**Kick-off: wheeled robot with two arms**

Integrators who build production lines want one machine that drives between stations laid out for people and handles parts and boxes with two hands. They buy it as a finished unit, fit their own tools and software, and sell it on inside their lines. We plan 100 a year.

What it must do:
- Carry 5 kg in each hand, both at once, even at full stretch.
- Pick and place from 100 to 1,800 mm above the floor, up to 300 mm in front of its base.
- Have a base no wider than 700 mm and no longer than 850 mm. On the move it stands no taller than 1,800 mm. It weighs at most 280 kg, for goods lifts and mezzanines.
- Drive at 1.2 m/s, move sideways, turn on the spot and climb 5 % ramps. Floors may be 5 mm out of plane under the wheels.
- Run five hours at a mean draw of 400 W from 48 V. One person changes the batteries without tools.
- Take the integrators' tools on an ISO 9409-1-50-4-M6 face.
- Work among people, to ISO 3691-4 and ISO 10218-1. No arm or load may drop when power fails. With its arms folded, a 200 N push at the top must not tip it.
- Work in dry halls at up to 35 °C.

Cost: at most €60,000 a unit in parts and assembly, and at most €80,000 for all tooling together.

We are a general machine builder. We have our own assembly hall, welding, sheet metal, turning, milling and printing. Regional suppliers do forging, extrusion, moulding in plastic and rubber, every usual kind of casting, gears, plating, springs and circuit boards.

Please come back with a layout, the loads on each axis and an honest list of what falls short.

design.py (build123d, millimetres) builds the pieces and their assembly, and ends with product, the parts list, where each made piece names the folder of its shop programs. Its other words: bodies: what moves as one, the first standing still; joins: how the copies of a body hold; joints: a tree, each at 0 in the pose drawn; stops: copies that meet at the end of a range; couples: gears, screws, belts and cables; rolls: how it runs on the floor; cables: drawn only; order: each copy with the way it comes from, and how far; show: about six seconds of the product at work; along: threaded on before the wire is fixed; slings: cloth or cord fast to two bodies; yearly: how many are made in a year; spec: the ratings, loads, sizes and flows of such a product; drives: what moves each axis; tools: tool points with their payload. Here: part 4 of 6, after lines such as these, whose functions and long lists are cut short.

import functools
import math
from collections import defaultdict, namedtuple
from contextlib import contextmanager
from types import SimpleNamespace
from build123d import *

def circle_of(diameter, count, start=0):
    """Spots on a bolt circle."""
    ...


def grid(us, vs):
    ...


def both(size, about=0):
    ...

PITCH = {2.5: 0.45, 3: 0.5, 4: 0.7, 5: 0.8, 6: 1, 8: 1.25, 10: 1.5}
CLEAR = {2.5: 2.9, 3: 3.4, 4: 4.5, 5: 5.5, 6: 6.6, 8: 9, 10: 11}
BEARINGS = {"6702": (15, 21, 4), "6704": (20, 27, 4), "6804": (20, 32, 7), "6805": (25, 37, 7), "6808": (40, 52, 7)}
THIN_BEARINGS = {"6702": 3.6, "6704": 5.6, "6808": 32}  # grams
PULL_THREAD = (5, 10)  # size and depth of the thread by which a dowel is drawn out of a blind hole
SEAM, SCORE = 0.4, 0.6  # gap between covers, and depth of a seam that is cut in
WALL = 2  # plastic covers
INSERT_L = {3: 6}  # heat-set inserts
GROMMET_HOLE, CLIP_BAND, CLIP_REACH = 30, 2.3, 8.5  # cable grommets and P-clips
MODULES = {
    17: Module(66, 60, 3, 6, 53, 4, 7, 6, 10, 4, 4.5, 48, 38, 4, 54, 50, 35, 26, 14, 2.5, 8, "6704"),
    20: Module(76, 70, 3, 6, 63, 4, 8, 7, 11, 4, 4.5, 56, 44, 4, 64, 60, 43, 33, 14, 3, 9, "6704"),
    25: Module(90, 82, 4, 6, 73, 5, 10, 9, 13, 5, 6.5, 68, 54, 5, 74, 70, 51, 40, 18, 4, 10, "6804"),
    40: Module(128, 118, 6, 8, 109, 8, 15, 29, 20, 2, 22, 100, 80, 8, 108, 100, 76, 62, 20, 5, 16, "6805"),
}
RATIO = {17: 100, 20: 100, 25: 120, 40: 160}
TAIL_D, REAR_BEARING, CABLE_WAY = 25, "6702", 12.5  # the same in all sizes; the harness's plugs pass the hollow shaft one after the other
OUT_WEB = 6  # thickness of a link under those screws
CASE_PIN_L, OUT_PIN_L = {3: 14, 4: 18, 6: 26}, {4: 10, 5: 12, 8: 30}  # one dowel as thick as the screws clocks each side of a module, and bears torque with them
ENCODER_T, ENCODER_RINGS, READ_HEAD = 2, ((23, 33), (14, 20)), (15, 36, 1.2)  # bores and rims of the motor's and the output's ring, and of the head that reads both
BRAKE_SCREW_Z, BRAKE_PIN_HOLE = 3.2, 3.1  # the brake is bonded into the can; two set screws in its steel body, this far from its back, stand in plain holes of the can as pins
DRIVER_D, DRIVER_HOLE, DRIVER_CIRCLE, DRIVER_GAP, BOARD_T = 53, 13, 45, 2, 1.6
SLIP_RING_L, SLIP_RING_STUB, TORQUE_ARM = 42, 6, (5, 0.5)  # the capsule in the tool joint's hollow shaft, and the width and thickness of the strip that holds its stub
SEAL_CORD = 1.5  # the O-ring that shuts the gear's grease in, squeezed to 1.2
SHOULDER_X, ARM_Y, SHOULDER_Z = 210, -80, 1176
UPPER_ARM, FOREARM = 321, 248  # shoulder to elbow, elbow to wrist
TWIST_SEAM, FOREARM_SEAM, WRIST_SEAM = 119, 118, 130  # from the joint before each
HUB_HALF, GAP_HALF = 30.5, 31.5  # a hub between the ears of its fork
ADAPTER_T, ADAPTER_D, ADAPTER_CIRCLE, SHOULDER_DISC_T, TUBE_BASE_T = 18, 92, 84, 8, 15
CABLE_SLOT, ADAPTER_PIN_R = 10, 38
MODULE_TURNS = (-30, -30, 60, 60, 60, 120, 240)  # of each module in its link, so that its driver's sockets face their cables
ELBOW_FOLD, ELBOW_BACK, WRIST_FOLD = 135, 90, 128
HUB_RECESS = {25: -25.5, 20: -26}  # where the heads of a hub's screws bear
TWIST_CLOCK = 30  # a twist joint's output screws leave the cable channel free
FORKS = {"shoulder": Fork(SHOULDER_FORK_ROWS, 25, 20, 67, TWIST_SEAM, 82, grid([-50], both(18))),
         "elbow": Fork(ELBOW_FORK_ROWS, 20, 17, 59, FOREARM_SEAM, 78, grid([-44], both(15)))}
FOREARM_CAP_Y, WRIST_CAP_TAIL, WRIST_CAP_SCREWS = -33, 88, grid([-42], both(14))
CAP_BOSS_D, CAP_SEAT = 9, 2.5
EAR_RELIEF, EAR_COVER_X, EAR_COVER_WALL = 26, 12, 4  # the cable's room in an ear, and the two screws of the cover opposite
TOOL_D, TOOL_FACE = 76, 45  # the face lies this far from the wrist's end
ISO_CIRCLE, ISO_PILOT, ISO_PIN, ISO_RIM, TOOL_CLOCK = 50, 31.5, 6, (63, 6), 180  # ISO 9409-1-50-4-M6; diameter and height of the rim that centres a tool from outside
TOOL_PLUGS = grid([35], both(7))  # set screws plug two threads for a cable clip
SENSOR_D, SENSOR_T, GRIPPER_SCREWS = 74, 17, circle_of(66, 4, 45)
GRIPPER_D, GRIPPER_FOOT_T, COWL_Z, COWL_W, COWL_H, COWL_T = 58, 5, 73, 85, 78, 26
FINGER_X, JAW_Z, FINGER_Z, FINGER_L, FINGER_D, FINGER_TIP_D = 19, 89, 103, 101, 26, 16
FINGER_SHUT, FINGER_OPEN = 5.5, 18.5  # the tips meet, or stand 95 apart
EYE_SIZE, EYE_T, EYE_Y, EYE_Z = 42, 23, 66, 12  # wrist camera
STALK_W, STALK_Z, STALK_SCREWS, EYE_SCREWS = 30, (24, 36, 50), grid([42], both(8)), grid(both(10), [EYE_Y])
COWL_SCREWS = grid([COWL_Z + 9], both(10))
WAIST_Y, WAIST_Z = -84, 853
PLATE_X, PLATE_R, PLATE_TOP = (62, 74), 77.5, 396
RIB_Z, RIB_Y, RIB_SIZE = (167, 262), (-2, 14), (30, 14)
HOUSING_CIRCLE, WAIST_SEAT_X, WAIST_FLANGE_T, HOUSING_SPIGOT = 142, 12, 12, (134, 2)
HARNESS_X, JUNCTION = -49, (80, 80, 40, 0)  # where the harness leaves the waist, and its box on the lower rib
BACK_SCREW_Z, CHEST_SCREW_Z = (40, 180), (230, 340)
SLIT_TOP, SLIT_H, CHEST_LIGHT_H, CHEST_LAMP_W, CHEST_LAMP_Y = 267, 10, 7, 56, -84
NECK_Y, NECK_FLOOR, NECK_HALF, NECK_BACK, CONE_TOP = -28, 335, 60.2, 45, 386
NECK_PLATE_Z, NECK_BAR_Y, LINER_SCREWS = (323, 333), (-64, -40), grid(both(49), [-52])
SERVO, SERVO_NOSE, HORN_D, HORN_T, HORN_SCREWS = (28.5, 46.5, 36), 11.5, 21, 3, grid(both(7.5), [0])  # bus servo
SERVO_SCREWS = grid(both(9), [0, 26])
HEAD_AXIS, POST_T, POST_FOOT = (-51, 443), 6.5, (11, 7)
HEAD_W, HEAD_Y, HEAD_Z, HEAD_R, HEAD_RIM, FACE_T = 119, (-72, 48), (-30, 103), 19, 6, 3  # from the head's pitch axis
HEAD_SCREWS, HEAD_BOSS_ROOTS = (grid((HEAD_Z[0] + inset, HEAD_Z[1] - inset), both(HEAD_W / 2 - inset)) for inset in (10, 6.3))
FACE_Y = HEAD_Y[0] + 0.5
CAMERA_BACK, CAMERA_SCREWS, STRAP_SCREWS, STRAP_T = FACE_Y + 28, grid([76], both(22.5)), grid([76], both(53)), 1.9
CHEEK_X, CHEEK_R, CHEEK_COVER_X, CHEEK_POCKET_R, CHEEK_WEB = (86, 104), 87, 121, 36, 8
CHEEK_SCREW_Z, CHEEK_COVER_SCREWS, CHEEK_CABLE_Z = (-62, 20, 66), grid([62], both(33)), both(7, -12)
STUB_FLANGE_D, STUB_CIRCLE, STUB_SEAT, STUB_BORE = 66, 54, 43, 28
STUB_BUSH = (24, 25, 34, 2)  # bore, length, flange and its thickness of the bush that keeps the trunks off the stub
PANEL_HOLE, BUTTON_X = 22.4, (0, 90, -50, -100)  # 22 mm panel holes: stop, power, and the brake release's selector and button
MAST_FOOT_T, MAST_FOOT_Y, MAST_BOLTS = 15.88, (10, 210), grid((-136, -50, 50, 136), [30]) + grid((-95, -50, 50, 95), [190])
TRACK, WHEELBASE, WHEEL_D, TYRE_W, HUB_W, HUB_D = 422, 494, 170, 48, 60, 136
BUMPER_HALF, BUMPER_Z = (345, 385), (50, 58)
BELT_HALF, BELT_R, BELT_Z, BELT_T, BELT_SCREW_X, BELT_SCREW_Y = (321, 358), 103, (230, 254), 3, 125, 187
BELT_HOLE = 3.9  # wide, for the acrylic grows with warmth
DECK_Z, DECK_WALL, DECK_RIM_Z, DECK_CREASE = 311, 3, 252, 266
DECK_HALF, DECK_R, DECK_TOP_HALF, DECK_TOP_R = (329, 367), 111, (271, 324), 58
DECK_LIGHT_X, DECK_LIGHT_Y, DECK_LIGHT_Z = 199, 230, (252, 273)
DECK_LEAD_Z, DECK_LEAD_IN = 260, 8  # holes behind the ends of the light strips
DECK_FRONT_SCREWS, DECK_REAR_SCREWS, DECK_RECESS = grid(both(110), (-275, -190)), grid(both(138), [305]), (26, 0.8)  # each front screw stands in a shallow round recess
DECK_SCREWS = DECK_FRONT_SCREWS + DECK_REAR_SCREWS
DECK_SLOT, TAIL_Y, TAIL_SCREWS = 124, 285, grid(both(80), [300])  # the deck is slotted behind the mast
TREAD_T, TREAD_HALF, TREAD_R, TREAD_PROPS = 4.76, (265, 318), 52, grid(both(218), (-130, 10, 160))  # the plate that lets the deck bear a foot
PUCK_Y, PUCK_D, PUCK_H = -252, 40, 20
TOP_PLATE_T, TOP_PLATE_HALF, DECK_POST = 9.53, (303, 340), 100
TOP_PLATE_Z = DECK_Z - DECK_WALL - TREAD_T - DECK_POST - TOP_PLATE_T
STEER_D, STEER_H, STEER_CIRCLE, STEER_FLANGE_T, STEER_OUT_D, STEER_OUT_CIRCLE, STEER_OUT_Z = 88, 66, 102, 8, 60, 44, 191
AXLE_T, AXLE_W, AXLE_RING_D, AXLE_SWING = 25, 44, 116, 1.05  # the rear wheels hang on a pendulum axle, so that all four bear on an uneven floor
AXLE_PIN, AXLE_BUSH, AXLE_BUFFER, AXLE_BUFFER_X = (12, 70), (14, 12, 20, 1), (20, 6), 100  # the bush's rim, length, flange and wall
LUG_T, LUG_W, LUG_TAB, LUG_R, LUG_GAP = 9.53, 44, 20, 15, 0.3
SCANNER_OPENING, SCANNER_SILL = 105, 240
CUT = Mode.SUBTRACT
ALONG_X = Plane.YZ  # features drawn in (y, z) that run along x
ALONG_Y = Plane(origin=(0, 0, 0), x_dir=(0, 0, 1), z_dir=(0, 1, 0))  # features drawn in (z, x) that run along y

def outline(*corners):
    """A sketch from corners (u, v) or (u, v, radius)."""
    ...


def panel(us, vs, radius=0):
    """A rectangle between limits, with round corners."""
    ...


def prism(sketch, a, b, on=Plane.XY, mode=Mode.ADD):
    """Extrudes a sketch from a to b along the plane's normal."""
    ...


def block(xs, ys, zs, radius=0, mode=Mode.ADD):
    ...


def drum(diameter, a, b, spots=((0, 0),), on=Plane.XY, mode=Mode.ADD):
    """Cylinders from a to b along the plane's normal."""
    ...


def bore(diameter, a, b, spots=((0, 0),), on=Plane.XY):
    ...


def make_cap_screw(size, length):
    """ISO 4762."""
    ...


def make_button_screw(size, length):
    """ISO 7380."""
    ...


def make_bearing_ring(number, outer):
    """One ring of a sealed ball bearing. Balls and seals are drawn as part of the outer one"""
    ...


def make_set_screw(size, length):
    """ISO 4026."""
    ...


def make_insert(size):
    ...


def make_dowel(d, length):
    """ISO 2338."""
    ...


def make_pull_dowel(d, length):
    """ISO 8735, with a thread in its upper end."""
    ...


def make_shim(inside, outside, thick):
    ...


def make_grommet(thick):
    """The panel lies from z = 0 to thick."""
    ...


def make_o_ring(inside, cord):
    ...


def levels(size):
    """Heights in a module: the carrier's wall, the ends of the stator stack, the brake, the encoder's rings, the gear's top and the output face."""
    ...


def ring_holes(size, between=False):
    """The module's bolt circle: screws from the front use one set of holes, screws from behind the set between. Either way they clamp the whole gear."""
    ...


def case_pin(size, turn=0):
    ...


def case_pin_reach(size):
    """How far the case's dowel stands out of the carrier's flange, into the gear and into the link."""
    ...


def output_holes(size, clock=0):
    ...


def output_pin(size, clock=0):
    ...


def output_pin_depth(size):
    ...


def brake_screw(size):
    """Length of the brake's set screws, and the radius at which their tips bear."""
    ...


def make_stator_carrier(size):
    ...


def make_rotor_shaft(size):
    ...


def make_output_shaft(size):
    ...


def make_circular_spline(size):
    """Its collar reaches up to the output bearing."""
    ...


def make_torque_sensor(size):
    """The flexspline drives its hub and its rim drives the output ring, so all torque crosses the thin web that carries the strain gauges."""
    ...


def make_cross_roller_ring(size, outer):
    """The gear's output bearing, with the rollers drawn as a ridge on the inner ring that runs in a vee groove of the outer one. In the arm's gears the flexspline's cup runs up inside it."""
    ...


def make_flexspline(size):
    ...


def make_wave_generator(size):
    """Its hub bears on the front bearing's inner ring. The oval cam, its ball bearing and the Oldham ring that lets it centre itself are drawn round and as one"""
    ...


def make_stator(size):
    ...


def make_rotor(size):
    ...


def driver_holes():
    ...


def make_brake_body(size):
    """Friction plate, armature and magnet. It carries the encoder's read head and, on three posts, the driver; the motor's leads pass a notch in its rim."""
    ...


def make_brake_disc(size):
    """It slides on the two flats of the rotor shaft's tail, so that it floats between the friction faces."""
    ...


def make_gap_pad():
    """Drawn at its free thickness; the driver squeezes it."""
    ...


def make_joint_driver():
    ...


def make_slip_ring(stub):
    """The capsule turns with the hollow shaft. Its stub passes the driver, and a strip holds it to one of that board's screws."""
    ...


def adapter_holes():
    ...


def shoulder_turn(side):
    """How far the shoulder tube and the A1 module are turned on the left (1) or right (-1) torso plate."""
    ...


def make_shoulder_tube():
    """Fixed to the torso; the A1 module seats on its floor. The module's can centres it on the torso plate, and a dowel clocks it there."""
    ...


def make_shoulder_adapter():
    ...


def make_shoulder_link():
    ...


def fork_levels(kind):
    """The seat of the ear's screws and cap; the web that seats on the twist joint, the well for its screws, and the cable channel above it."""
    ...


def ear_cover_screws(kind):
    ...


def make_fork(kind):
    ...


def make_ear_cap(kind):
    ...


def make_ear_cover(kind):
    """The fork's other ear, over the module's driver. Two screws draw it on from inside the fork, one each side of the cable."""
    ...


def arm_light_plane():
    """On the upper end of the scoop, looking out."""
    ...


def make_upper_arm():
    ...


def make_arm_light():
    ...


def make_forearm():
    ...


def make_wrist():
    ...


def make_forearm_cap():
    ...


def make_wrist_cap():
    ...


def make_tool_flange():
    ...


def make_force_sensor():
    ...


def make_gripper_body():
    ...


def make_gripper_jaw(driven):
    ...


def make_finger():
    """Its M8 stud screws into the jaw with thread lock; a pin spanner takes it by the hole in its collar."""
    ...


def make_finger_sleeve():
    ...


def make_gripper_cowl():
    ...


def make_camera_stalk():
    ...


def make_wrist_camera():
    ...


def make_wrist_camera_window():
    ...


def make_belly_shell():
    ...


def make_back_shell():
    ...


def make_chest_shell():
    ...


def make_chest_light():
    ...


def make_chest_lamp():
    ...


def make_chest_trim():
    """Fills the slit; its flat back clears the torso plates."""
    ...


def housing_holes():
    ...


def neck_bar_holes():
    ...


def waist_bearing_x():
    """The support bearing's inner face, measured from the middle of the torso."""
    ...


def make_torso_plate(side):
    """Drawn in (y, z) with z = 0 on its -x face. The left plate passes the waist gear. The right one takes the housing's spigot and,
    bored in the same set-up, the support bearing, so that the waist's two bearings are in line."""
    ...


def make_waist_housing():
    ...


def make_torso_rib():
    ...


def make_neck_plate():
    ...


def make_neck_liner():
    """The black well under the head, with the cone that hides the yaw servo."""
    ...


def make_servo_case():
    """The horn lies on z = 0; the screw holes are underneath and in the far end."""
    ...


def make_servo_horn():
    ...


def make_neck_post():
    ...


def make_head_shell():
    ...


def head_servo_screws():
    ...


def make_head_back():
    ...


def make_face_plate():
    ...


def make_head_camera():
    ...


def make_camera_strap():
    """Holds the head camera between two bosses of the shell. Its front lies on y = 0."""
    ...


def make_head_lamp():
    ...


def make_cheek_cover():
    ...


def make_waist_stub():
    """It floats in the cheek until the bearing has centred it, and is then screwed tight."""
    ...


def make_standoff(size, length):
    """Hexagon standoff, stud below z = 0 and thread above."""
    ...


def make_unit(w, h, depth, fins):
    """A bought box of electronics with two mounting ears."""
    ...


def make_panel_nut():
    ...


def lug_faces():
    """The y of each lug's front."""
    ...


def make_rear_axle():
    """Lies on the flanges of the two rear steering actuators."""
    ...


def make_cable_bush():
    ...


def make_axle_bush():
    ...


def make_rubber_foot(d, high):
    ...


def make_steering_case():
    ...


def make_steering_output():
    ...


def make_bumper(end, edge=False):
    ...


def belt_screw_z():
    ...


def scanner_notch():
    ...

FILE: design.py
def make_scanner_window():
    """Half of the dark band under the deck. It is open before the scanners: notched amid the end, and short of the middle of each side"""
    (x, y), t, high, gap = BELT_HALF, BELT_T, BELT_Z[1] - BELT_Z[0], SCANNER_OPENING
    screw = belt_screw_z() - BELT_Z[0]
    with BuildPart() as band:
        prism(outline((-x, -gap), (-x, -y, BELT_R), (x, -y, BELT_R), (x, -gap), (x - t, -gap), (x - t, t - y, BELT_R - t), (t - x, t - y, BELT_R - t), (t - x, -gap)), 0, high)
        prism(scanner_notch(), -y, t - y, ALONG_Y, CUT)
        bore(BELT_HOLE, -y, t - y, grid([screw], both(BELT_SCREW_X)), ALONG_Y)
        bore(BELT_HOLE, -x, x, [(-BELT_SCREW_Y - 18, screw)], ALONG_X)
    return band.part


def deck_plan(z, half, radius, inset):
    return Plane.XY.offset(z - DECK_Z) * panel(both(half[0] - inset), both(half[1] - inset), radius - inset)


def deck_form(wall, low):
    """The deck out to its outer face less wall; z = 0 is its top."""
    with BuildPart() as form:
        loft([deck_plan(low, DECK_HALF, DECK_R, wall - (DECK_CREASE - low) / 20), deck_plan(DECK_CREASE - 0.47 * wall, DECK_HALF, DECK_R, wall),
              deck_plan(DECK_Z - wall, DECK_TOP_HALF, DECK_TOP_R, 0.39 * wall)], ruled=True)
        fillet([e for e in form.edges() if e.bounding_box().size.Z < 0.01 and e.center().Z > low - DECK_Z + 1], 8 - wall)
    return form.part


def deck_light_zone(sx, sy):
    return Plane.XY.offset(DECK_LIGHT_Z[0] - DECK_Z - 1) * panel(sorted((sx * DECK_LIGHT_X, sx * 400)), sorted((sy * DECK_LIGHT_Y, sy * 400)))


def deck_opening():
    """Round the mast's foot, and out to the rear."""
    half, front, back = 153, MAST_FOOT_Y[0] - 3, MAST_FOOT_Y[1] + 3
    return outline((-half, front, 10), (half, front, 10), (half, back, 10), (DECK_SLOT, back), (DECK_SLOT, 400), (-DECK_SLOT, 400), (-DECK_SLOT, back), (-half, back, 10))


def make_tread_plate():
    with BuildPart() as plate:
        block(both(TREAD_HALF[0]), both(TREAD_HALF[1]), (0, TREAD_T), TREAD_R)
        prism(deck_opening(), 0, TREAD_T, mode=CUT)
        bore(CLEAR[5], 0, TREAD_T, DECK_SCREWS)
        bore(PANEL_HOLE + 14, 0, TREAD_T, [(0, PUCK_Y)])
    return plate.part


def make_deck_tail():
    """Fills the deck's slot behind the cabinet."""
    with BuildPart() as tail:
        add(deck_form(0, DECK_RIM_Z))
        add(deck_form(DECK_WALL, DECK_RIM_Z - 10), mode=CUT)
        block(both(DECK_SLOT - SEAM), (TAIL_Y, 400), (-100, 1), mode=Mode.INTERSECT)
        drum(14, -1, -DECK_WALL - TREAD_T, TAIL_SCREWS)
        bore(CLEAR[5], -10, 1, TAIL_SCREWS)
    return tail.part


def make_deck():
    """With cabinet and foot cover off it lifts and draws off forward."""
    with BuildPart() as deck:
        add(deck_form(0, DECK_RIM_Z))
        add(deck_form(DECK_WALL, DECK_RIM_Z - 10), mode=CUT)
        prism(deck_opening(), -100, 1, mode=CUT)
        bore(CLEAR[5], -10, 1, DECK_SCREWS)
        bore(DECK_RECESS[0], -DECK_RECESS[1], 1, DECK_FRONT_SCREWS)
        bore(PANEL_HOLE, -10, 1, [(0, PUCK_Y)])
        bore(4.5, -400, 400, grid(both(DECK_LIGHT_Y + DECK_LEAD_IN), [DECK_LEAD_Z - DECK_Z]), ALONG_X)
        bore(4.5, -400, 400, grid([DECK_LEAD_Z - DECK_Z], both(DECK_LIGHT_X + DECK_LEAD_IN)), ALONG_Y)
    return deck.part


def make_deck_light(side):
    """A flexible LED strip, bonded round a corner of the deck."""
    with BuildPart() as light:
        loft([deck_plan(z, DECK_HALF, DECK_R, inset) for z, inset in ((DECK_LIGHT_Z[0], -2.5), (DECK_LIGHT_Z[1] - 4, -2.5), (DECK_LIGHT_Z[1], 1))], ruled=True)
        extrude(deck_light_zone(side, -1), amount=40, dir=(0, 0, 1), mode=Mode.INTERSECT)
        add(deck_form(0, DECK_RIM_Z - 10), mode=CUT)
    return light.part


# Putting it together: what each piece is, where its copies stand, on which body, and in which order

SILVER, GRAPHITE, BLACK, AMBER = "#c9cacd paint", "#2e2f32 paint", "#141416 paint", "#ffae1a plastic"
ALLOY, SHEET_ALLOY, CASTING, STEEL = "aluminium 6061-T6", "aluminium 5052-H32", "aluminium A356", "mild steel S235"  # the castings are heat treated to T6 before they are milled
X, Y, Z = Vector(1, 0, 0), Vector(0, 1, 0), Vector(0, 0, 1)
OVER = Rot(180, 0, 0)
PIECES, SHAPES, PLACES, BODIES = {}, {}, defaultdict(list), defaultdict(list, base=[])
JOINS, JOINTS, STOPS, COUPLES, DRIVES, TOOLS, WHEELS, CABLES, ORDER = [], [], [], [], [], [], [], [], []
STEPS = [ORDER]
HARNESS_D = 5.5  # loose PTFE wires in a braided sleeve, which bear twisting: 2 x 1.5 mm2, seven signal wires and a camera's coax
SIDES = (("left", 1), ("right", -1))


def frame(origin, z=Z, x=X):
    return Plane(Vector(origin), Vector(x), Vector(z)).location


def point(place, *local):
    return [round(v, 3) + 0 for v in (place * Pos(*local)).position]


def heading(place, *local):
    return [round(v, 5) + 0 for v in (place * Pos(*local)).position - place.position]


def made(name, maker, *sizes, material=ALLOY, finish="anodised aluminium", **more):
    if name not in PIECES:
        PIECES[name] = {"folder": name.lower().replace(" ", "_"), "material": material, "finish": finish, **more}
        SHAPES[name] = functools.partial(maker, *sizes)
    return name


def printed(name, maker, *sizes, finish=SILVER, material="ABS"):
    return made(name, maker, *sizes, material=material, finish=finish)


def bought(name, sold_as, maker, *sizes, **more):
    """Units that are no standard part state their grams, and are steel unless they say otherwise."""
    if name not in PIECES:
        PIECES[name] = {"bought": sold_as, **({"material": "steel", "finish": "steel"} if "grams" in more else {}), **more}
        SHAPES[name] = functools.partial(maker, *sizes)
    return name


def threads(size, mouth, end, spots=((0, 0),), on=Plane.XY, male=False, pitch=None):
    return [{"male": male, "d": size, "pitch": pitch or PITCH[size], "from": point(on.location, u, v, mouth), "to": point(on.location, u, v, end)} for u, v in spots]


def stand(piece, body, *places):
    """Stands copies of a piece on a body, and gives their names."""
    names = [f"{piece}-{len(PLACES[piece]) + k + 1}" for k in range(len(places))]
    PLACES[piece] += places
    BODIES[body] += names
    return names


def step(names, way=Z, travel=60, path=None):
    STEPS[-1].append({"put": names, **({"path": [list(move) for move in path]} if path else {"from": list(way), "travel": travel})})


def put_all(piece, body, places, way=Z, travel=60, path=None):
    names = stand(piece, body, *places)
    step(names, way, travel, path)
    return names


def put(piece, body, *places, way=Z, travel=60, path=None):
    names = put_all(piece, body, places, way, travel, path)
    return names[0] if len(names) == 1 else names


@contextmanager
def aside(name):
    """What is put inside this block is built aside, as a group."""
    STEPS.append([])
    yield ["@" + name]
    ORDER.append({"group": name, "steps": STEPS.pop()})


def screw(size, length, body, place, spots, seat, way=1, on=Plane.XY, button=False, travel=20, path=None):
    """Screws whose heads bear at seat on the plane's normal, and look along it (way 1) or against it. A nylon patch locks each, for liquid thread lock cracks ABS and acrylic."""
    kind, standard, maker = ("Button screw", "ISO7380", make_button_screw) if button else ("Cap screw", "ISO4762", make_cap_screw)
    piece = bought(f"{kind} M{size}x{length} with nylon lock patch", f"{standard} M{size}x{length}", maker, size, length, finish="blackened steel")
    places = [place * on.location * Pos(u, v, seat) * (Pos() if way > 0 else OVER) for u, v in spots]
    put(piece, body, *places, way=heading(places[0], 0, 0, 1), travel=length + travel, path=path)


def set_screws(size, length, body, *places, travel=15):
    piece = bought(f"Set screw M{size}x{length:g} with nylon lock patch", f"ISO4026 M{size}x{length:g}", make_set_screw, size, length)
    for place in places:
        put(piece, body, place, way=heading(place, 0, 0, 1), travel=length + travel)


def dowels(d, length, host, body, place, spots, low, way=1):
    """Dowels that stand from low along the place's z, and are pressed into the host from above (way 1) or from below."""
    piece = bought(f"Dowel {d}x{length}", f"ISO2338 {d}x{length}", make_dowel, d, length)
    pins = put_all(piece, body, [place * Pos(u, v, low) for u, v in spots], heading(place, 0, 0, way), length + 5)
    join("press", host, *pins)
    return pins


def inserts(size, host, body, *places):
    """They are melted in with a hot tip, not pressed cold"""
    join("press", host, *put_all(bought(f"Insert M{size}", f"INSERT M{size}x{INSERT_L[size]}", make_insert, size), body, places, heading(places[0], 0, 0, 1), 15))


def join(how, first, *others):
    JOINS.extend([first, other, how] for other in others)


def hinge(name, on, moves, at, axis, limits=None, **more):
    JOINTS.append({"name": name, "type": "hinge", "on": on, "moves": moves, "at": list(at), "axis": list(axis), **({"range": list(limits)} if limits else {}), **more})


def drive(joint, fixed, moving, rated, peak, speed, brake=True):
    DRIVES.append({"joint": joint, "by": [fixed, moving], "rated": rated, "peak": peak, "speed": speed, "brake": brake})


def bearing(number, inner_body, outer_body, place, way, travel=80):
    grams = THIN_BEARINGS.get(number)
    sold_as = "thin section ball bearing {}, {} x {} x {}, sealed".format(number, *BEARINGS[number]) if grams else f"BEARING {number}"
    rings = [stand(bought(f"Bearing {number} {ring} ring", sold_as, make_bearing_ring, number, ring == "outer", **({"grams": grams / 2} if grams else {})), body, place)[0]
             for ring, body in (("inner", inner_body), ("outer", outer_body))]
    step(rings, way, travel)
    return rings


def grommet(place, thick):
    return put(bought(f"Grommet for {thick:g} plate", f"rubber grommet for a {GROMMET_HOLE} hole in {thick:g} plate", make_grommet, thick, grams=6, material="rubber", finish="black rubber"),
               "base", place, way=heading(place, 0, 0, 1), travel=thick + 10)


# By gear size: N m that the gear bears on average, that the driver allows at the peak, of the motor and of the brake; grams of motor and brake
MODULE_DATA = {17: (39, 54, 0.42, 0.5, 135, 60), 20: (49, 82, 0.75, 0.8, 210, 105), 25: (108, 167, 1.25, 1.5, 380, 170), 40: (451, 647, 3, 4, 820, 680)}
# Grams of a gear unit's circular spline, outer and inner bearing ring, torque sensor, flexspline and wave generator
GEAR_GRAMS = {17: (177, 120, 62, 12, 22, 47), 20: (260, 166, 82, 20, 32, 80), 25: (435, 265, 145, 60, 57, 188), 40: (1245, 630, 660, 495, 135, 735)}
GEAR_EFFICIENCY = 0.7
ARM_SIZES, ARM_SPEEDS = (25, 25, 20, 20, 17, 17, 17), (180, 180, 180, 225, 225, 225, 225)


def gear_unit(name, size, place, housing, out, output, rotor):
    """The gear lies on its outer ring while the case's dowel is pressed in, so that no force passes its rollers. Gives the group, and the gear's parts."""
    m, z = MODULES[size], levels(size)
    gear = (f"strain wave reducer, hollow cup set {size} with flanges to order, {RATIO[size]} to 1, {MODULE_DATA[size][0]} N m average load, "
            "with Oldham hub, sealed crossed roller bearing and output torque sensor")
    with aside(name + " gear") as group:
        unit = [
            stand(bought(f"{part} {size}", gear, maker, size, *more, grams=grams, **extra), body, out if body == output else place)[0] for grams, (part, maker, more, body, extra) in zip(GEAR_GRAMS[size], (
                ("Circular spline", make_circular_spline, (), housing, {}),
                ("Crossed roller bearing outer ring", make_cross_roller_ring, (True,), housing, {"threads": threads(m.screw, z.gear_top - m.outer, z.gear_top, ring_holes(size, True))}),
                ("Crossed roller bearing inner ring", make_cross_roller_ring, (False,), output, {"threads": threads(m.out_screw, z.out, z.web, output_holes(size))}),
                ("Torque sensor", make_torque_sensor, (), output, {}),
                ("Flexspline", make_flexspline, (), output, {}),
                ("Wave generator", make_wave_generator, (), rotor, {})))]
        step(unit, heading(place, 0, 0, -1), 30)
        dowels(m.screw, CASE_PIN_L[m.screw], unit[0], housing, place, case_pin(size), -case_pin_reach(size), -1)
    return group, unit


def joint_module(name, size, place, housing, out, output, speed):
    """Builds one joint module aside. Its case stands at place on the body housing, and its output ring at out on the body output. Gives the group, and that ring."""
    m, z, rotor, sliding = MODULES[size], levels(size), name + " rotor", name.endswith("tool turn")
    average, peak, motor_torque, brake_torque, motor_g, brake_g = MODULE_DATA[size]
    front, back = heading(place, 0, 0, 1), heading(place, 0, 0, -1)
    geared, (_, _, ring, sensor, cup, cam) = gear_unit(name, size, place, housing, out, output, rotor)
    motor = f"frameless torque motor {m.motor} x {m.stack}, bore {m.rotor}, {motor_torque} N m, 48 V"
    brake = f"spring-applied hollow brake {brake_torque} N m, 48 V 8 W"
    encoder = "dual absolute encoder, inductive, two rings and a read head, 18 bit, with turn counter, 3.3 V"
    with aside(name + " module") as group:
        carrier = put(made(f"Stator carrier {size}", make_stator_carrier, size), housing, place, way=front)
        inner, outer = bearing(m.front, rotor, housing, place * Pos(0, 0, z.wall), back)
        stator = put(bought(f"Motor stator {size}", motor, make_stator, size, grams=0.7 * motor_g, material="laminated steel and copper", finish="copper"), housing, place, way=back)
        shaft = put(made(f"Rotor shaft {size}", make_rotor_shaft, size, material="aluminium 7075-T6", finish="aluminium"), rotor, place, way=back, travel=80)
        magnets = put(bought(f"Motor rotor {size}", motor, make_rotor, size, grams=0.3 * motor_g, material="steel ring with neodymium magnets", finish="nickel"), rotor, place, way=back)
        seal = m.register - 3 - 2 * SEAL_CORD
        put(bought(f"Gear seal {size}", f"ORING {seal:g}x{SEAL_CORD}", make_o_ring, seal, SEAL_CORD), housing, place * Pos(0, 0, m.flange + 0.6), way=front, travel=20)
        step(geared, front, 30)
        length, tip = brake_screw(size)
        magnet = stand(bought(f"Brake magnet {size}", brake, make_brake_body, size, grams=0.85 * brake_g, finish="blackened steel",
                              threads=threads(2.5, z.board, z.board + 5.5, driver_holes())
                              + [thread for side in (-1, 1) for thread in threads(3, side * (m.motor + 1) / 2, side * tip, [(0, z.back + BRAKE_SCREW_Z)], ALONG_X)]), housing, place)[0]
        step([magnet] + stand(bought(f"Brake disc {size}", brake, make_brake_disc, size, grams=0.15 * brake_g), rotor, place), back, 30)
        set_screws(3, length, housing, *[place * frame((side * (tip + length), 0, z.back + BRAKE_SCREW_Z), X * side, Y) for side in (-1, 1)])
        spindle = put(made(f"Output shaft {size}", make_output_shaft, size, material="steel C45", finish="blackened steel"), output, place, way=front, travel=z.out - z.back + 10)
        _, rear = bearing(REAR_BEARING, output, rotor, place * Pos(0, 0, z.rear), back, 25)  # its inner ring floats
        coded = dict(material="FR4 on aluminium", finish="dark grey plastic")
        rings = [stand(bought(f"{part} encoder ring", encoder, make_shim, *sizes, ENCODER_T, grams=grams, **coded), body, place * Pos(0, 0, z.rings))[0]
                 for part, sizes, grams, body in zip(("Motor", "Output"), ENCODER_RINGS, (2.2, 0.8), (rotor, output))]
        step(rings, back, 15)
        head = put(bought("Encoder read head", encoder, make_shim, *READ_HEAD, grams=2.5, material="FR4", finish="green"), housing, place * Pos(0, 0, z.back), way=back, travel=15)
        pad = put(bought("Gap pad", "thermal gap pad 23 x 3.5 x 2.5, self-adhesive, 6 W/mK", make_gap_pad, grams=0.6, material="silicone", finish="grey rubber"), housing, place * Pos(0, 0, z.back), way=back, travel=15)
        put(made("Joint driver board", make_joint_driver, material="FR4", finish="green"), housing, place * Pos(0, 0, z.board) * Rot(0, 180, 0), way=back, travel=15)
        if sliding:
            sold_as = "capsule slip ring 12.45 x 42, 18 rings of 2 A and one coax for GMSL2, gold on gold, with torque arm and plugged leads"
            capsule = stand(bought("Slip ring capsule", sold_as, make_slip_ring, False, grams=14, material="stainless steel and PBT"), output, place)
            step(capsule + stand(bought("Slip ring stub", sold_as, make_slip_ring, True, grams=3, material="PBT", finish="black plastic"), housing, place), back, SLIP_RING_L + 15)
            join("glue", spindle, *capsule)
            screw(2.5, 6, housing, place, driver_holes()[:1], z.board - BOARD_T - TORQUE_ARM[1], -1)
        screw(2.5, 6, housing, place, driver_holes()[sliding:], z.board - BOARD_T, -1)
    join("press", shaft, inner)
    join("glue", carrier, outer, stator, magnet)  # retaining compound, here and on both shafts; each part is pushed up to a shoulder
    join("glue", shaft, cam, magnets, rear, rings[0])
    join("glue", spindle, sensor, rings[1])
    join("glue", magnet, head, pad)
    hinge(rotor, housing, rotor, point(place, 0, 0, 0), front)
    COUPLES.append({"follows": rotor, "drive": name, "ratio": -RATIO[size], "between": [cam, cup], "unit": True})
    drive(name, stator, magnets, min(average, math.floor(round(motor_torque * RATIO[size] * GEAR_EFFICIENCY, 1))), peak, speed)
    wire_module(size, place, housing, output, sliding)
    return group, ring


def seat_module(name, size, place, housing, out, output, speed, length, behind=None, path=None):
    """Sets a module into its link, and screws it there from the front or, with the heads at behind, from the back into the output bearing's outer ring."""
    m, z = MODULES[size], levels(size)
    group, ring = joint_module(name, size, place, housing, out, output, speed)
    step(group, heading(place, 0, 0, 1), 110, path)
    if behind:
        screw(m.screw, length, housing, place, ring_holes(size, True), behind, -1, travel=60 if size == 40 else 20)
    else:
        screw(m.screw, length, housing, place, ring_holes(size), z.gear_top)
    return ring


def bolt_output(size, out, body, travel=20):
    screw(MODULES[size].out_screw, 12 if size == 25 else 10, body, out, output_holes(size), levels(size).out + OUT_WEB, travel=travel)


def close_cap(name, maker, sizes, body, place, face, spots):
    way = math.copysign(1, face)
    put(printed(name, maker, *sizes), body, place, way=heading(place, 0, way, 0), travel=25)
    screw(3, 8, body, place, spots, face + way * CAP_SEAT, way, ALONG_Y)


def close_fork(kind, body, place):
    f, name, spots = FORKS[kind], kind.capitalize(), ear_cover_screws(kind)
    with aside(f"{body} cover") as group:
        inserts(3, put(printed(f"{name} ear cover", make_ear_cover, kind), body, place), body, *[place * ALONG_Y.location * Pos(z, x, -GAP_HALF) for z, x in spots])
    step(group, heading(place, 0, -1, 0), 40)
    screw(3, 10, body, place, spots, EAR_COVER_WALL - GAP_HALF, 1, ALONG_Y, travel=80)
    close_cap(f"{name} ear cap", make_ear_cap, [kind], body, place, fork_levels(kind).cap, f.screws)


def arm_frames(side, s):
    """Names of the joints and links of the left (1) or right (-1) arm; frames of the links, and of the seven modules' cases and outputs."""
    shoulder = Vector(s * SHOULDER_X, ARM_Y, SHOULDER_Z)
    elbow = shoulder - Z * UPPER_ARM
    wrist = elbow - Y * FOREARM
    f = SimpleNamespace(tube=frame((s * PLATE_X[1], ARM_Y, SHOULDER_Z), X * s, Y), link=frame(shoulder, -X * s, Z * s), fork=Pos(shoulder), upper=Pos(elbow),
                        elbow=frame(elbow, Y, Z), forearm=frame(wrist, -Y, Z * s), wrist=frame(wrist, Y, -Z * s), flange=frame(wrist - Y * WRIST_SEAM, -Y, X))
    f.joints = [f"{side} {n}" for n in ("shoulder pitch", "shoulder roll", "arm twist", "elbow", "forearm twist", "wrist bend", "tool turn")]
    f.links = ["torso"] + [f"{side} {n}" for n in ("shoulder", "shoulder fork", "upper arm", "elbow fork", "forearm", "wrist", "hand")]
    f.tool, about_y, twist, end = f.flange * Pos(0, 0, TOOL_FACE), ALONG_Y.location, Rot(0, 0, TWIST_CLOCK), Pos(0, 0, -WRIST_SEAM) * OVER
    seats = (f.tube * Pos(0, 0, TUBE_BASE_T), f.link * about_y, f.upper * Pos(0, 0, UPPER_ARM - TWIST_SEAM), f.upper * ALONG_X.location, f.forearm * end, f.forearm * about_y, f.wrist * end)
    f.seats = [seat * Rot(0, 0, turn) for seat, turn in zip(seats, (shoulder_turn(s), *MODULE_TURNS[1:]))]
    f.outs = (seats[0], f.fork * about_y, f.fork * Pos(0, 0, -TWIST_SEAM) * twist, f.elbow * about_y, f.elbow * Pos(0, 0, -FOREARM_SEAM) * twist, f.wrist * about_y, f.flange * Rot(0, 0, TOOL_CLOCK))
    return f


def module_links(f, k):
    """The links that carry the case and the output of an arm's module number k. The two twist modules face the shoulder."""
    return f.links[k:k + 2][::-1 if k in (2, 4) else 1]


def fit_joint(f, k, length, behind=None, path=None):
    """Seats an arm's module number k."""
    housing, output = module_links(f, k)
    seat_module(f.joints[k], ARM_SIZES[k], f.seats[k], housing, f.outs[k], output, ARM_SPEEDS[k], length, behind, path)


def dowelled(piece, place, f, *modules, more=()):
    """A link that bolts to these modules' outputs. Its dowels are pressed in while it lies bare on the anvil, and slide into the output rings.
    more: further dowels as (d, place, spots, low). Gives the group."""
    body = module_links(f, modules[0])[1]
    with aside(f"{body} with dowels") as group:
        link = put(piece, body, place)
        for k in modules:
            size, d = ARM_SIZES[k], MODULES[ARM_SIZES[k]].out_screw
            dowels(d, OUT_PIN_L[d], link, body, f.outs[k], output_pin(size), levels(size).out - output_pin_depth(size), -1)
        for d, *where in more:
            dowels(d, OUT_PIN_L[d], link, body, *where)
    return group


def fit_shoulder(side, s):
    """Goes on before the torso's shells, while the driver's sockets lie open."""
    f, pin = arm_frames(side, s), MODULES[25].screw
    place = f.tube * Rot(0, 0, shoulder_turn(s))
    with aside(f"{side} shoulder tube") as group:
        tube = put(made("Shoulder tube", make_shoulder_tube, finish=SILVER), "torso", place)
        dowels(pin, CASE_PIN_L[pin], tube, "torso", place, case_pin(25, 180), -CASE_PIN_L[pin] / 2, -1)
    step(group, X * s, 30)
    fit_joint(f, 0, 60)


def fit_tool(side, f):
    hand, tool, out = f"{side} hand", f.tool, -Y
    step(dowelled(made("Tool flange", make_tool_flange, finish=SILVER), f.flange, f, 6), out, 45)
    bolt_output(17, f.outs[6], hand)
    set_screws(3, 4, hand, *[f.flange * ALONG_Y.location * Pos(z, x, TOOL_D / 2 - 1) for z, x in TOOL_PLUGS])
    put(bought("Wrist force sensor", "six-axis force and torque sensor 74 x 17, 500 N, 20 N m, 48 V, CAN, with supply, bus and a coax passed through", make_force_sensor, grams=190, material="aluminium", finish=SILVER,
               threads=threads(3, SENSOR_T, SENSOR_T - 8, GRIPPER_SCREWS)), hand, tool, way=out, travel=25)
    screw(6, 20, hand, tool, circle_of(ISO_CIRCLE, 4, 45), 10)
    gripper = "electric two-finger angular gripper 48 V 40 W, with servo, absolute encoder and self-locking worm gearbox, 16 N m"
    body = stand(bought("Gripper body", gripper, make_gripper_body, grams=660, material="aluminium", finish=SILVER,
                        threads=threads(3, GRIPPER_D / 2 + 1, GRIPPER_D / 2 - 7, STALK_SCREWS, ALONG_Y) + threads(3, WALL + 0.2 - COWL_H / 2, 10 - COWL_H / 2, COWL_SCREWS, ALONG_Y)), hand, tool)[0]
    jaw = {way: bought(f"{kind} gripper jaw", gripper, make_gripper_jaw, way > 0, grams=45, finish="blackened steel", threads=threads(8, FINGER_Z - JAW_Z, 1))
           for way, kind in ((1, "Driven"), (-1, "Following"))}
    fingers = {way: f"{side} finger {number}" for way, number in ((1, 1), (-1, 2))}
    jaws = [stand(jaw[way], finger, tool * Pos(way * FINGER_X, 0, JAW_Z) * Rot(0, 0, 90 - 90 * way))[0] for way, finger in fingers.items()]
    step([body, *jaws], out, 20)
    screw(3, 12, hand, tool, GRIPPER_SCREWS, SENSOR_T + GRIPPER_FOOT_T, travel=100)
    with aside(f"{side} wrist camera") as group:
        put(made("Camera stalk", make_camera_stalk, finish=SILVER), hand, tool)
        sold_as = "depth camera 42 x 42 x 23, GMSL2, 12 V 2 W over its coax"
        step(stand(bought("Wrist camera", sold_as, make_wrist_camera, grams=56, material="aluminium", finish=SILVER, threads=threads(3, EYE_Z, EYE_Z + 6, EYE_SCREWS)), hand, tool)
             + stand(bought("Wrist camera window", sold_as, make_wrist_camera_window, grams=4, material="glass", finish="#303034 plastic"), hand, tool), out, 40)
        screw(3, 10, hand, tool, EYE_SCREWS, EYE_Z - 5, -1)
    step(group, Z, 30)
    screw(3, 12, hand, tool, STALK_SCREWS, GRIPPER_D / 2 + 6, 1, ALONG_Y)
    put(printed("Gripper cowl", make_gripper_cowl, finish=BLACK), hand, tool, way=out, travel=40)
    screw(3, 8, hand, tool, COWL_SCREWS, -COWL_H / 2, -1, ALONG_Y, button=True)
    for way, finger in fingers.items():
        root = tool * Pos(way * FINGER_X, 0, FINGER_Z)
        core = put(made("Finger", make_finger, material="aluminium 7075-T6", finish="black anodised aluminium", threads=threads(8, -2.5, -11, male=True)), finger, root, way=out, travel=25)
        join("glue", core, put(made("Finger sleeve", make_finger_sleeve, material="rubber NBR", finish="#1b1b1d rubber"), finger, root, way=out, travel=100))
        hinge(finger, hand, finger, point(tool, way * FINGER_X, 0, JAW_Z), Z * way, (-FINGER_SHUT, FINGER_OPEN))
    COUPLES.append({"follows": fingers[-1], "drive": fingers[1], "ratio": 1, "between": jaws[::-1], "unit": True})  # the two jaws' sectors mesh inside the gripper
    drive(fingers[1], body, jaws[0], 16, 24, 60)  # no brake, but the worm holds without power
    TOOLS.append({"on": body, "at": point(tool, 0, 0, FINGER_Z + 0.6 * FINGER_L), "payload_kg": 5})


def fit_arm(side, s):
    """Each harness is plugged into a module before that is seated, and its free end is threaded on from there."""
    f, out, cast = arm_frames(side, s), X * s, dict(material=CASTING, finish=SILVER)
    links = f.links
    with aside(f"{side} forearm") as forearm:
        put(made("Forearm", make_forearm, **cast), links[5], f.forearm)
        fit_joint(f, 4, 35)
        step(dowelled(made("Elbow fork", make_fork, "elbow", **cast), f.elbow, f, 3, 4), Y, 45)
        bolt_output(17, f.outs[4], links[4], 110)
        fit_joint(f, 5, 35)
        step(dowelled(made("Wrist", make_wrist, **cast), f.wrist, f, 5), -out, 90)
        bolt_output(17, f.outs[5], links[6])
        fit_joint(f, 6, 35)
        fit_tool(side, f)
        close_cap("Forearm cap", make_forearm_cap, [], links[5], f.forearm, FOREARM_CAP_Y, WRIST_CAP_SCREWS)
        close_cap("Wrist cap", make_wrist_cap, [], links[6], f.wrist, levels(17).out + OUT_WEB, WRIST_CAP_SCREWS)
    with aside(f"{side} arm") as arm:
        upper = put(made("Upper arm", make_upper_arm, **cast), links[3], f.upper)
        light = f.upper * arm_light_plane().location
        join("glue", upper, put(bought("Arm status light", "LED light bar 32 x 7, blue, 12 V 0.3 W", make_arm_light, grams=1, material="PC", finish="#6db8f2 plastic"), links[3], light, way=heading(light, 0, 0, 1), travel=20))
        fit_joint(f, 2, 40)
        step(dowelled(made("Shoulder fork", make_fork, "shoulder", **cast), f.fork, f, 1, 2), Z, 50)
        bolt_output(20, f.outs[2], links[2], 130)
        fit_joint(f, 3, 50, HUB_RECESS[20])
        step(forearm, path=[X * 10, -Y * 130])
        bolt_output(20, f.outs[3], links[4])
        close_fork("elbow", links[4], f.elbow)
    adapter, pin = f.outs[0] * Pos(0, 0, levels(25).out), MODULES[25].out_screw
    link_pin = (pin, adapter, [(0, ADAPTER_PIN_R)], ADAPTER_T - OUT_PIN_L[pin] / 2)
    step(dowelled(made("Shoulder adapter", make_shoulder_adapter), adapter, f, 0, more=[link_pin]), out, 30)
    bolt_output(25, f.outs[0], links[1])
    put(made("Shoulder link", make_shoulder_link, **cast), links[1], f.link, way=out, travel=20)
    screw(5, 16, links[1], adapter, adapter_holes(), ADAPTER_T + 3, travel=110)
    fit_joint(f, 1, 60, HUB_RECESS[25], [Y * 85, out * 100])
    step(arm, path=[Y * 18, out * 130])
    bolt_output(25, f.outs[1], links[2])
    close_fork("shoulder", links[2], f.fork)
    axes = (-X, -Y * s, Z, -X, -Y, -X, -Y)
    limits = ((-178, 178), (-8, 170), (-175, 175), (-90 - ELBOW_BACK, ELBOW_FOLD - 90), (-178, 178), (-WRIST_FOLD, WRIST_FOLD), (-360, 360))
    for k, name in enumerate(f.joints):
        hinge(name, links[k], links[k + 1], point(f.seats[k], 0, 0, 0), axes[k], limits[k])
    wire_arm(s, f)

def servo(name, place, case_body, horn_body, way):
    sold_as = "bus servo 12 V, geared, 2 N m, absolute encoder"
    case = stand(bought("Head servo case", sold_as, make_servo_case, grams=76, material="aluminium", finish="black plastic",
                        threads=threads(3, -SERVO[2], 7 - SERVO[2], SERVO_SCREWS) + threads(3, SERVO[1] - SERVO_NOSE, SERVO[1] - SERVO_NOSE - 7, grid((-10, -26), [0]), ALONG_Y)), case_body, place)[0]
    horn = stand(bought("Head servo horn", sold_as, make_servo_horn, grams=6, material="aluminium", finish="aluminium", threads=threads(3, HORN_T + 1.2, 0.2, HORN_SCREWS)), horn_body, place)[0]
    step([case, horn], way)
    drive(name, case, horn, 2, 4, 90, False)


def fit_torso():
    waist = Pos(0, WAIST_Y, WAIST_Z)
    across = waist * ALONG_X.location
    seat = across * Pos(0, 0, WAIST_SEAT_X)
    out = seat * Rot(0, 0, TWIST_CLOCK)
    with aside("right torso plate") as plate:
        wall = put(made("Right torso plate", make_torso_plate, -1, finish=BLACK), "torso", across * Pos(0, 0, -PLATE_X[1]))
        join("glue", wall, bearing("6808", "carriage", "torso", across * Pos(0, 0, -waist_bearing_x() - BEARINGS["6808"][2]), X, 30)[1])  # retaining compound
    with aside("torso") as torso:
        put(made("Waist housing", make_waist_housing), "torso", across)
        ring = seat_module("waist", 40, seat, "torso", out, "carriage", 30, 80, -WAIST_FLANGE_T)
        put(made("Left torso plate", make_torso_plate, 1, finish=BLACK), "torso", across * Pos(0, 0, PLATE_X[0]), way=X)
        screw(5, 16, "torso", across, housing_holes(), PLATE_X[1] - 5.5)
        put(made("Torso rib", make_torso_rib), "torso", *[waist * Pos(0, sum(RIB_Y) / 2, z) for z in RIB_Z], way=-Y, travel=110)
        with aside("yaw servo") as neck:
            put(made("Neck plate", make_neck_plate), "torso", waist * Pos(0, 0, NECK_PLATE_Z[0]))
            yaw = waist * Pos(0, NECK_Y, NECK_PLATE_Z[1] + SERVO[2])
            servo("head yaw", yaw, "torso", "neck", Z)
            screw(3, 12, "torso", yaw, SERVO_SCREWS, NECK_PLATE_Z[0] + 4 - NECK_PLATE_Z[1] - SERVO[2], -1)
        step(neck, Z, 90)
        step(plate, -X)
        screw(5, 16, "torso", across, housing_holes(), 5.5 - PLATE_X[1], -1)
        for way in (1, -1):
            screw(4, 16, "torso", across, grid(RIB_Y, RIB_Z) + neck_bar_holes(), way * (PLATE_X[1] - 4.5), way)
        electronics("Torso junction box", "junction box 48 V 40 A, five branches fused at 15 A and their auxiliary lines at 2 A, with two 12 V converters, CAN hub and GMSL2 camera hub", JUNCTION, 220,
                    [waist * frame((0, (sum(RIB_Y) - RIB_SIZE[0]) / 2, RIB_Z[0]), -Y, Z)], -Y, "torso")
        for side, s in SIDES:
            fit_shoulder(side, s)
        put(printed("Neck liner", make_neck_liner, finish=BLACK), "torso", waist, travel=90)
        screw(3, 8, "torso", waist, LINER_SCREWS, NECK_PLATE_Z[1] + WALL, button=True, travel=80)
        belly = put(printed("Belly shell", make_belly_shell), "torso", waist, way=-Y, travel=130)
        screw(3, 8, "torso", waist, grid(both(sum(PLATE_X) / 2), [0]), -PLATE_R - 2.5, -1)
        lens = put(printed("Chest light", make_chest_light, material="PETG", finish="#9ff0e8 plastic"), "torso", waist, way=-Y, travel=30)
        join("glue", lens, belly, put(bought("Chest lamp", "LED light bar 56 x 6, cyan, 12 V 0.5 W", make_chest_lamp, grams=1.5, material="PC", finish="white plastic"), "torso",
                                      waist * Pos(0, CHEST_LAMP_Y, SLIT_TOP - SLIT_H - CHEST_LIGHT_H / 2), path=[Y * 5, Z * 15, -Y * 30]))
        join("glue", belly, put(printed("Chest trim", make_chest_trim, finish=BLACK), "torso", waist, way=-Y, travel=30))
        put(printed("Back shell", make_back_shell), "torso", waist, way=Y, travel=90)
        put(printed("Chest shell", make_chest_shell), "torso", waist, travel=220)
        screw(3, 8, "torso", waist, grid(BACK_SCREW_Z + CHEST_SCREW_Z, both(sum(PLATE_X) / 2)), PLATE_R + 2.5, 1, ALONG_Y)
    step(torso, path=[Z * 190, -Y * 200])
    d, (size, depth) = MODULES[40].out_screw, PULL_THREAD  # the waist's dowel is drawn out through the cheek before the torso is lifted off
    length = OUT_PIN_L[d]
    pin = bought(f"Pull dowel {d}x{length}", f"dowel pin with internal thread and air flat, ISO 8735, {d} x {length}, M{size}", make_pull_dowel, d, length, grams=10, threads=threads(size, length, length - depth))
    dowel = put(pin, "carriage", out * Pos(*output_pin(40)[0], levels(40).out - output_pin_depth(40)), way=X, travel=length + 5)
    join("glue", dowel, ring, "Left cheek-1")  # no anvil reaches here, so it slides in by hand; a retaining compound of medium strength fills its play
    screw(8, 25, "carriage", out, output_holes(40), levels(40).out + CHEEK_WEB + 2)
    stub = across * Pos(0, 0, -CHEEK_X[0] - CHEEK_WEB) * OVER
    journal = put(made("Waist stub", make_waist_stub, material="steel C45", finish="blackened steel"), "carriage", stub, way=-X)  # the bearing floats on it
    screw(4, 12, "carriage", stub, circle_of(STUB_CIRCLE, 4, 45), 5)
    bush = bought("Cable bush", "flanged nylon cable bush {1} x {0} x {2}, flange {3}".format(STUB_BORE, *STUB_BUSH), make_cable_bush, grams=5, material="PA6", finish="black plastic")
    join("press", journal, put(bush, "carriage", stub * Pos(0, 0, 5), way=-X, travel=30))
    for way in (1, -1):
        cover = waist * frame((way * CHEEK_X[1], 0, 0), X * way, Y)
        put(printed("Cheek cover", make_cheek_cover), "carriage", cover, way=X * way, travel=30)
        screw(3, 8, "carriage", cover, CHEEK_COVER_SCREWS, CAP_SEAT)
    hinge("waist", "carriage", "torso", point(waist, 0, 0, 0), X, (0, 90))
    post, head = yaw * Pos(0, 0, HORN_T + 1.2), waist * Pos(0, *HEAD_AXIS)
    put(made("Neck post", make_neck_post, finish=BLACK), "neck", post, travel=50)
    screw(3, 8, "neck", post, HORN_SCREWS, 4.5, travel=40)
    pitch = head * frame((POST_T / 2 + HORN_T + 1.2, 0, 0), -X, Z)
    servo("head pitch", pitch, "head", "neck", X)
    screw(3, 10, "neck", pitch, HORN_SCREWS, HORN_T + 1.2 + POST_T)
    face = head * Pos(0, FACE_Y, 0)
    with aside("face") as front:
        pane = put(made("Face plate", make_face_plate, material="acrylic", finish="#2a2a2d plastic"), "head", face)
        join("glue", pane, put(bought("Head lamp", "LED light panel 44 x 76, white, 12 V 3 W", make_head_lamp, grams=30, material="PC", finish="white plastic"), "head", face, way=Y))
    with aside("head camera") as camera:
        put(bought("Head camera", "depth camera 90 x 22 x 25, GMSL2, 12 V 3 W over its coax", make_head_camera, grams=95, material="aluminium and glass", finish="#55565a plastic",
                   threads=threads(3, CAMERA_BACK - FACE_Y, CAMERA_BACK - FACE_Y - 6, CAMERA_SCREWS, ALONG_Y)), "head", face)
        put(made("Camera strap", make_camera_strap, material=SHEET_ALLOY, finish="aluminium"), "head", head * Pos(0, CAMERA_BACK, 0), way=Y)
        screw(3, 6, "head", head, CAMERA_SCREWS, CAMERA_BACK + STRAP_T, 1, ALONG_Y, button=True)
    with aside("head") as group:
        shell = put(printed("Head shell", make_head_shell), "head", head)
        inserts(3, shell, "head", *[head * ALONG_Y.location * Pos(z, x, y) for y, spots in ((HEAD_Y[1] - 10, HEAD_SCREWS), (CAMERA_BACK, STRAP_SCREWS)) for z, x in spots])
        step(front, -Y)
        step(camera, Y, 120)
        screw(3, 6, "head", head, STRAP_SCREWS, CAMERA_BACK + STRAP_T, 1, ALONG_Y, button=True, travel=90)
    join("glue", shell, pane)
    step(group, -Y, 130)
    put(printed("Head back", make_head_back), "head", head, path=[Y * 12, Z * 150])
    screw(3, 10, "head", head, HEAD_SCREWS, HEAD_Y[1] - 7, 1, ALONG_Y, travel=10)
    screw(3, 10, "head", head, head_servo_screws(), SERVO[1] - SERVO_NOSE + 5, 1, ALONG_Y, travel=10)
    hinge("head yaw", "torso", "neck", point(yaw, 0, 0, 0), Z, (-80, 80))
    hinge("head pitch", "neck", "head", point(head, 0, 0, 0), X, (-60, 60))
    wire_torso(waist, seat, head)


def standoffs(size, length, *places, way, name="Standoff"):
    """Their studs go into metal, with thread lock."""
    return put(bought(f"{name} M{size}x{length}", f"hexagon standoff, male and female, M{size} x {length}", make_standoff, size, length, grams=round(size * size * length / 45, 1),
                      threads=threads(size, 0, -1.5 * size, male=True) + threads(size, length, length - min(2.5 * size, length - 2))), "base", *places, way=way, travel=15)


def electronics(name, sold_as, sizes, grams, places, way, body="base"):
    for place in places:
        put(bought(name, sold_as, make_unit, *sizes, grams=grams, material="aluminium", finish="dark grey paint"), body, place, way=way, travel=90)
        screw(4, 8 if way == Y else 10, body, place, grid([0], both(sizes[1] / 2 + 7)), 3, button=True, travel=sizes[2])


def panel_nut(place, thick):
    put(bought("Panel nut", "panel nut M22 x 1", make_panel_nut, grams=3, material="PA6", finish="black plastic", threads=threads(22, 0, 5, pitch=1)), "base",
        place * Pos(0, 0, -thick - 5), way=heading(place, 0, 0, -1))


def wheel_unit(x, y):
    """Its name, and the seat of its steering actuator."""
    return f"{'front' if y < 0 else 'rear'} {'left' if x > 0 else 'right'}", Pos(x, y, TOP_PLATE_Z + TOP_PLATE_T) * Rot(0, 0, 180 * (x > 0))


def fit_steering(x, y, body, way):
    """Screwed down on the top plate (way 1), or up under the rear axle."""
    (name, seat), face = wheel_unit(x, y), STEER_OUT_Z - TOP_PLATE_Z - TOP_PLATE_T
    steer, sold_as = f"{name} steering", "hollow steering actuator 48 V 150 W, servo with 50 to 1 gearbox, slewing bearing, absolute encoder and driver, CAN, safe torque off, 30 N m"
    case = stand(bought("Steering actuator case", sold_as, make_steering_case, grams=1700, material="aluminium", finish="black paint"), body, seat)[0]
    output = stand(bought("Steering actuator output", sold_as, make_steering_output, grams=600, threads=threads(6, face, face + 12, circle_of(STEER_OUT_CIRCLE, 4, 45))), steer, seat)[0]
    step([case, output], Z * way, 70)
    screw(6, 16 if way > 0 else 20, body, seat, circle_of(STEER_CIRCLE, 4), STEER_FLANGE_T * (way > 0), way, travel=60)
    hinge(steer, body, steer, point(seat, 0, 0, 0), Z, (-120, 120))
    drive(steer, case, output, 30, 60, 180, False)


def fit_rear_axle(roof, top):
    body, y = "rear axle", WHEELBASE / 2
    pivot = Pos(0, y, top + STEER_FLANGE_T + AXLE_T / 2)
    buffers = put(bought("Axle buffer", "FOOT {}x{}".format(*AXLE_BUFFER), make_rubber_foot, *AXLE_BUFFER), "base", *[Pos(x, y, top) * OVER for x in both(AXLE_BUFFER_X)], travel=15)
    join("glue", roof, *buffers)
    with aside(body) as group:
        beam = put(made("Rear axle", make_rear_axle), body, pivot * Pos(0, 0, -AXLE_T / 2))
        bush = bought("Axle bush", "flanged composite bush {} x {} x {}, flange {}".format(AXLE_PIN[0], *AXLE_BUSH), make_axle_bush, grams=4.9,
                      material="mild steel strip with sintered bronze and PTFE lining", finish="tin-plated steel")
        for way in (-1, 1):
            join("press", beam, put(bush, body, pivot * frame((0, way * AXLE_W / 2, 0), Y * way), way=Y * way, travel=20))
        for x in both(TRACK / 2):
            fit_steering(x, y, body, -1)
    step(group, Z, 60)
    put(bought("Axle pin", "ISO2338 {}x{}".format(*AXLE_PIN), make_dowel, *AXLE_PIN), "base", pivot * frame((0, -AXLE_PIN[1] / 2, 0), Y), way=Y, travel=AXLE_PIN[1] + 5)
    set_screws(4, 8, "base", *[pivot * Pos(0, front + LUG_T / 2 - y, AXLE_PIN[0] / 2 + 8) for front in lug_faces()])
    hinge(body, "base", body, point(pivot, 0, 0, 0), Y, both(AXLE_SWING), holds_by="load")
    STOPS.extend({"joint": body, "at": angle, "between": [beam, buffer]} for angle, buffer in zip(both(AXLE_SWING), buffers))


def fit_bumper(end, turn):
    """The lip under a skirt's end or a door, with its contact edge. Gives the lip."""
    name, place, looks = "end" if end else "side", turn * Pos(0, 0, BUMPER_Z[0]), dict(material="rubber", finish="#5a5b5e rubber")
    lip = put(made(f"Bumper {name}", make_bumper, end, **looks), "base", place, way=-Z)
    sold_as = f"pressure-sensitive safety edge 8 x 8, {1040 if end else 300} long, self-adhesive, two NC channels, 24 V, with plugged lead"
    join("glue", lip, put(bought(f"Contact edge {name}", sold_as, make_bumper, end, True, grams=64 if end else 19, **looks), "base", place, way=-Z))
    return lip
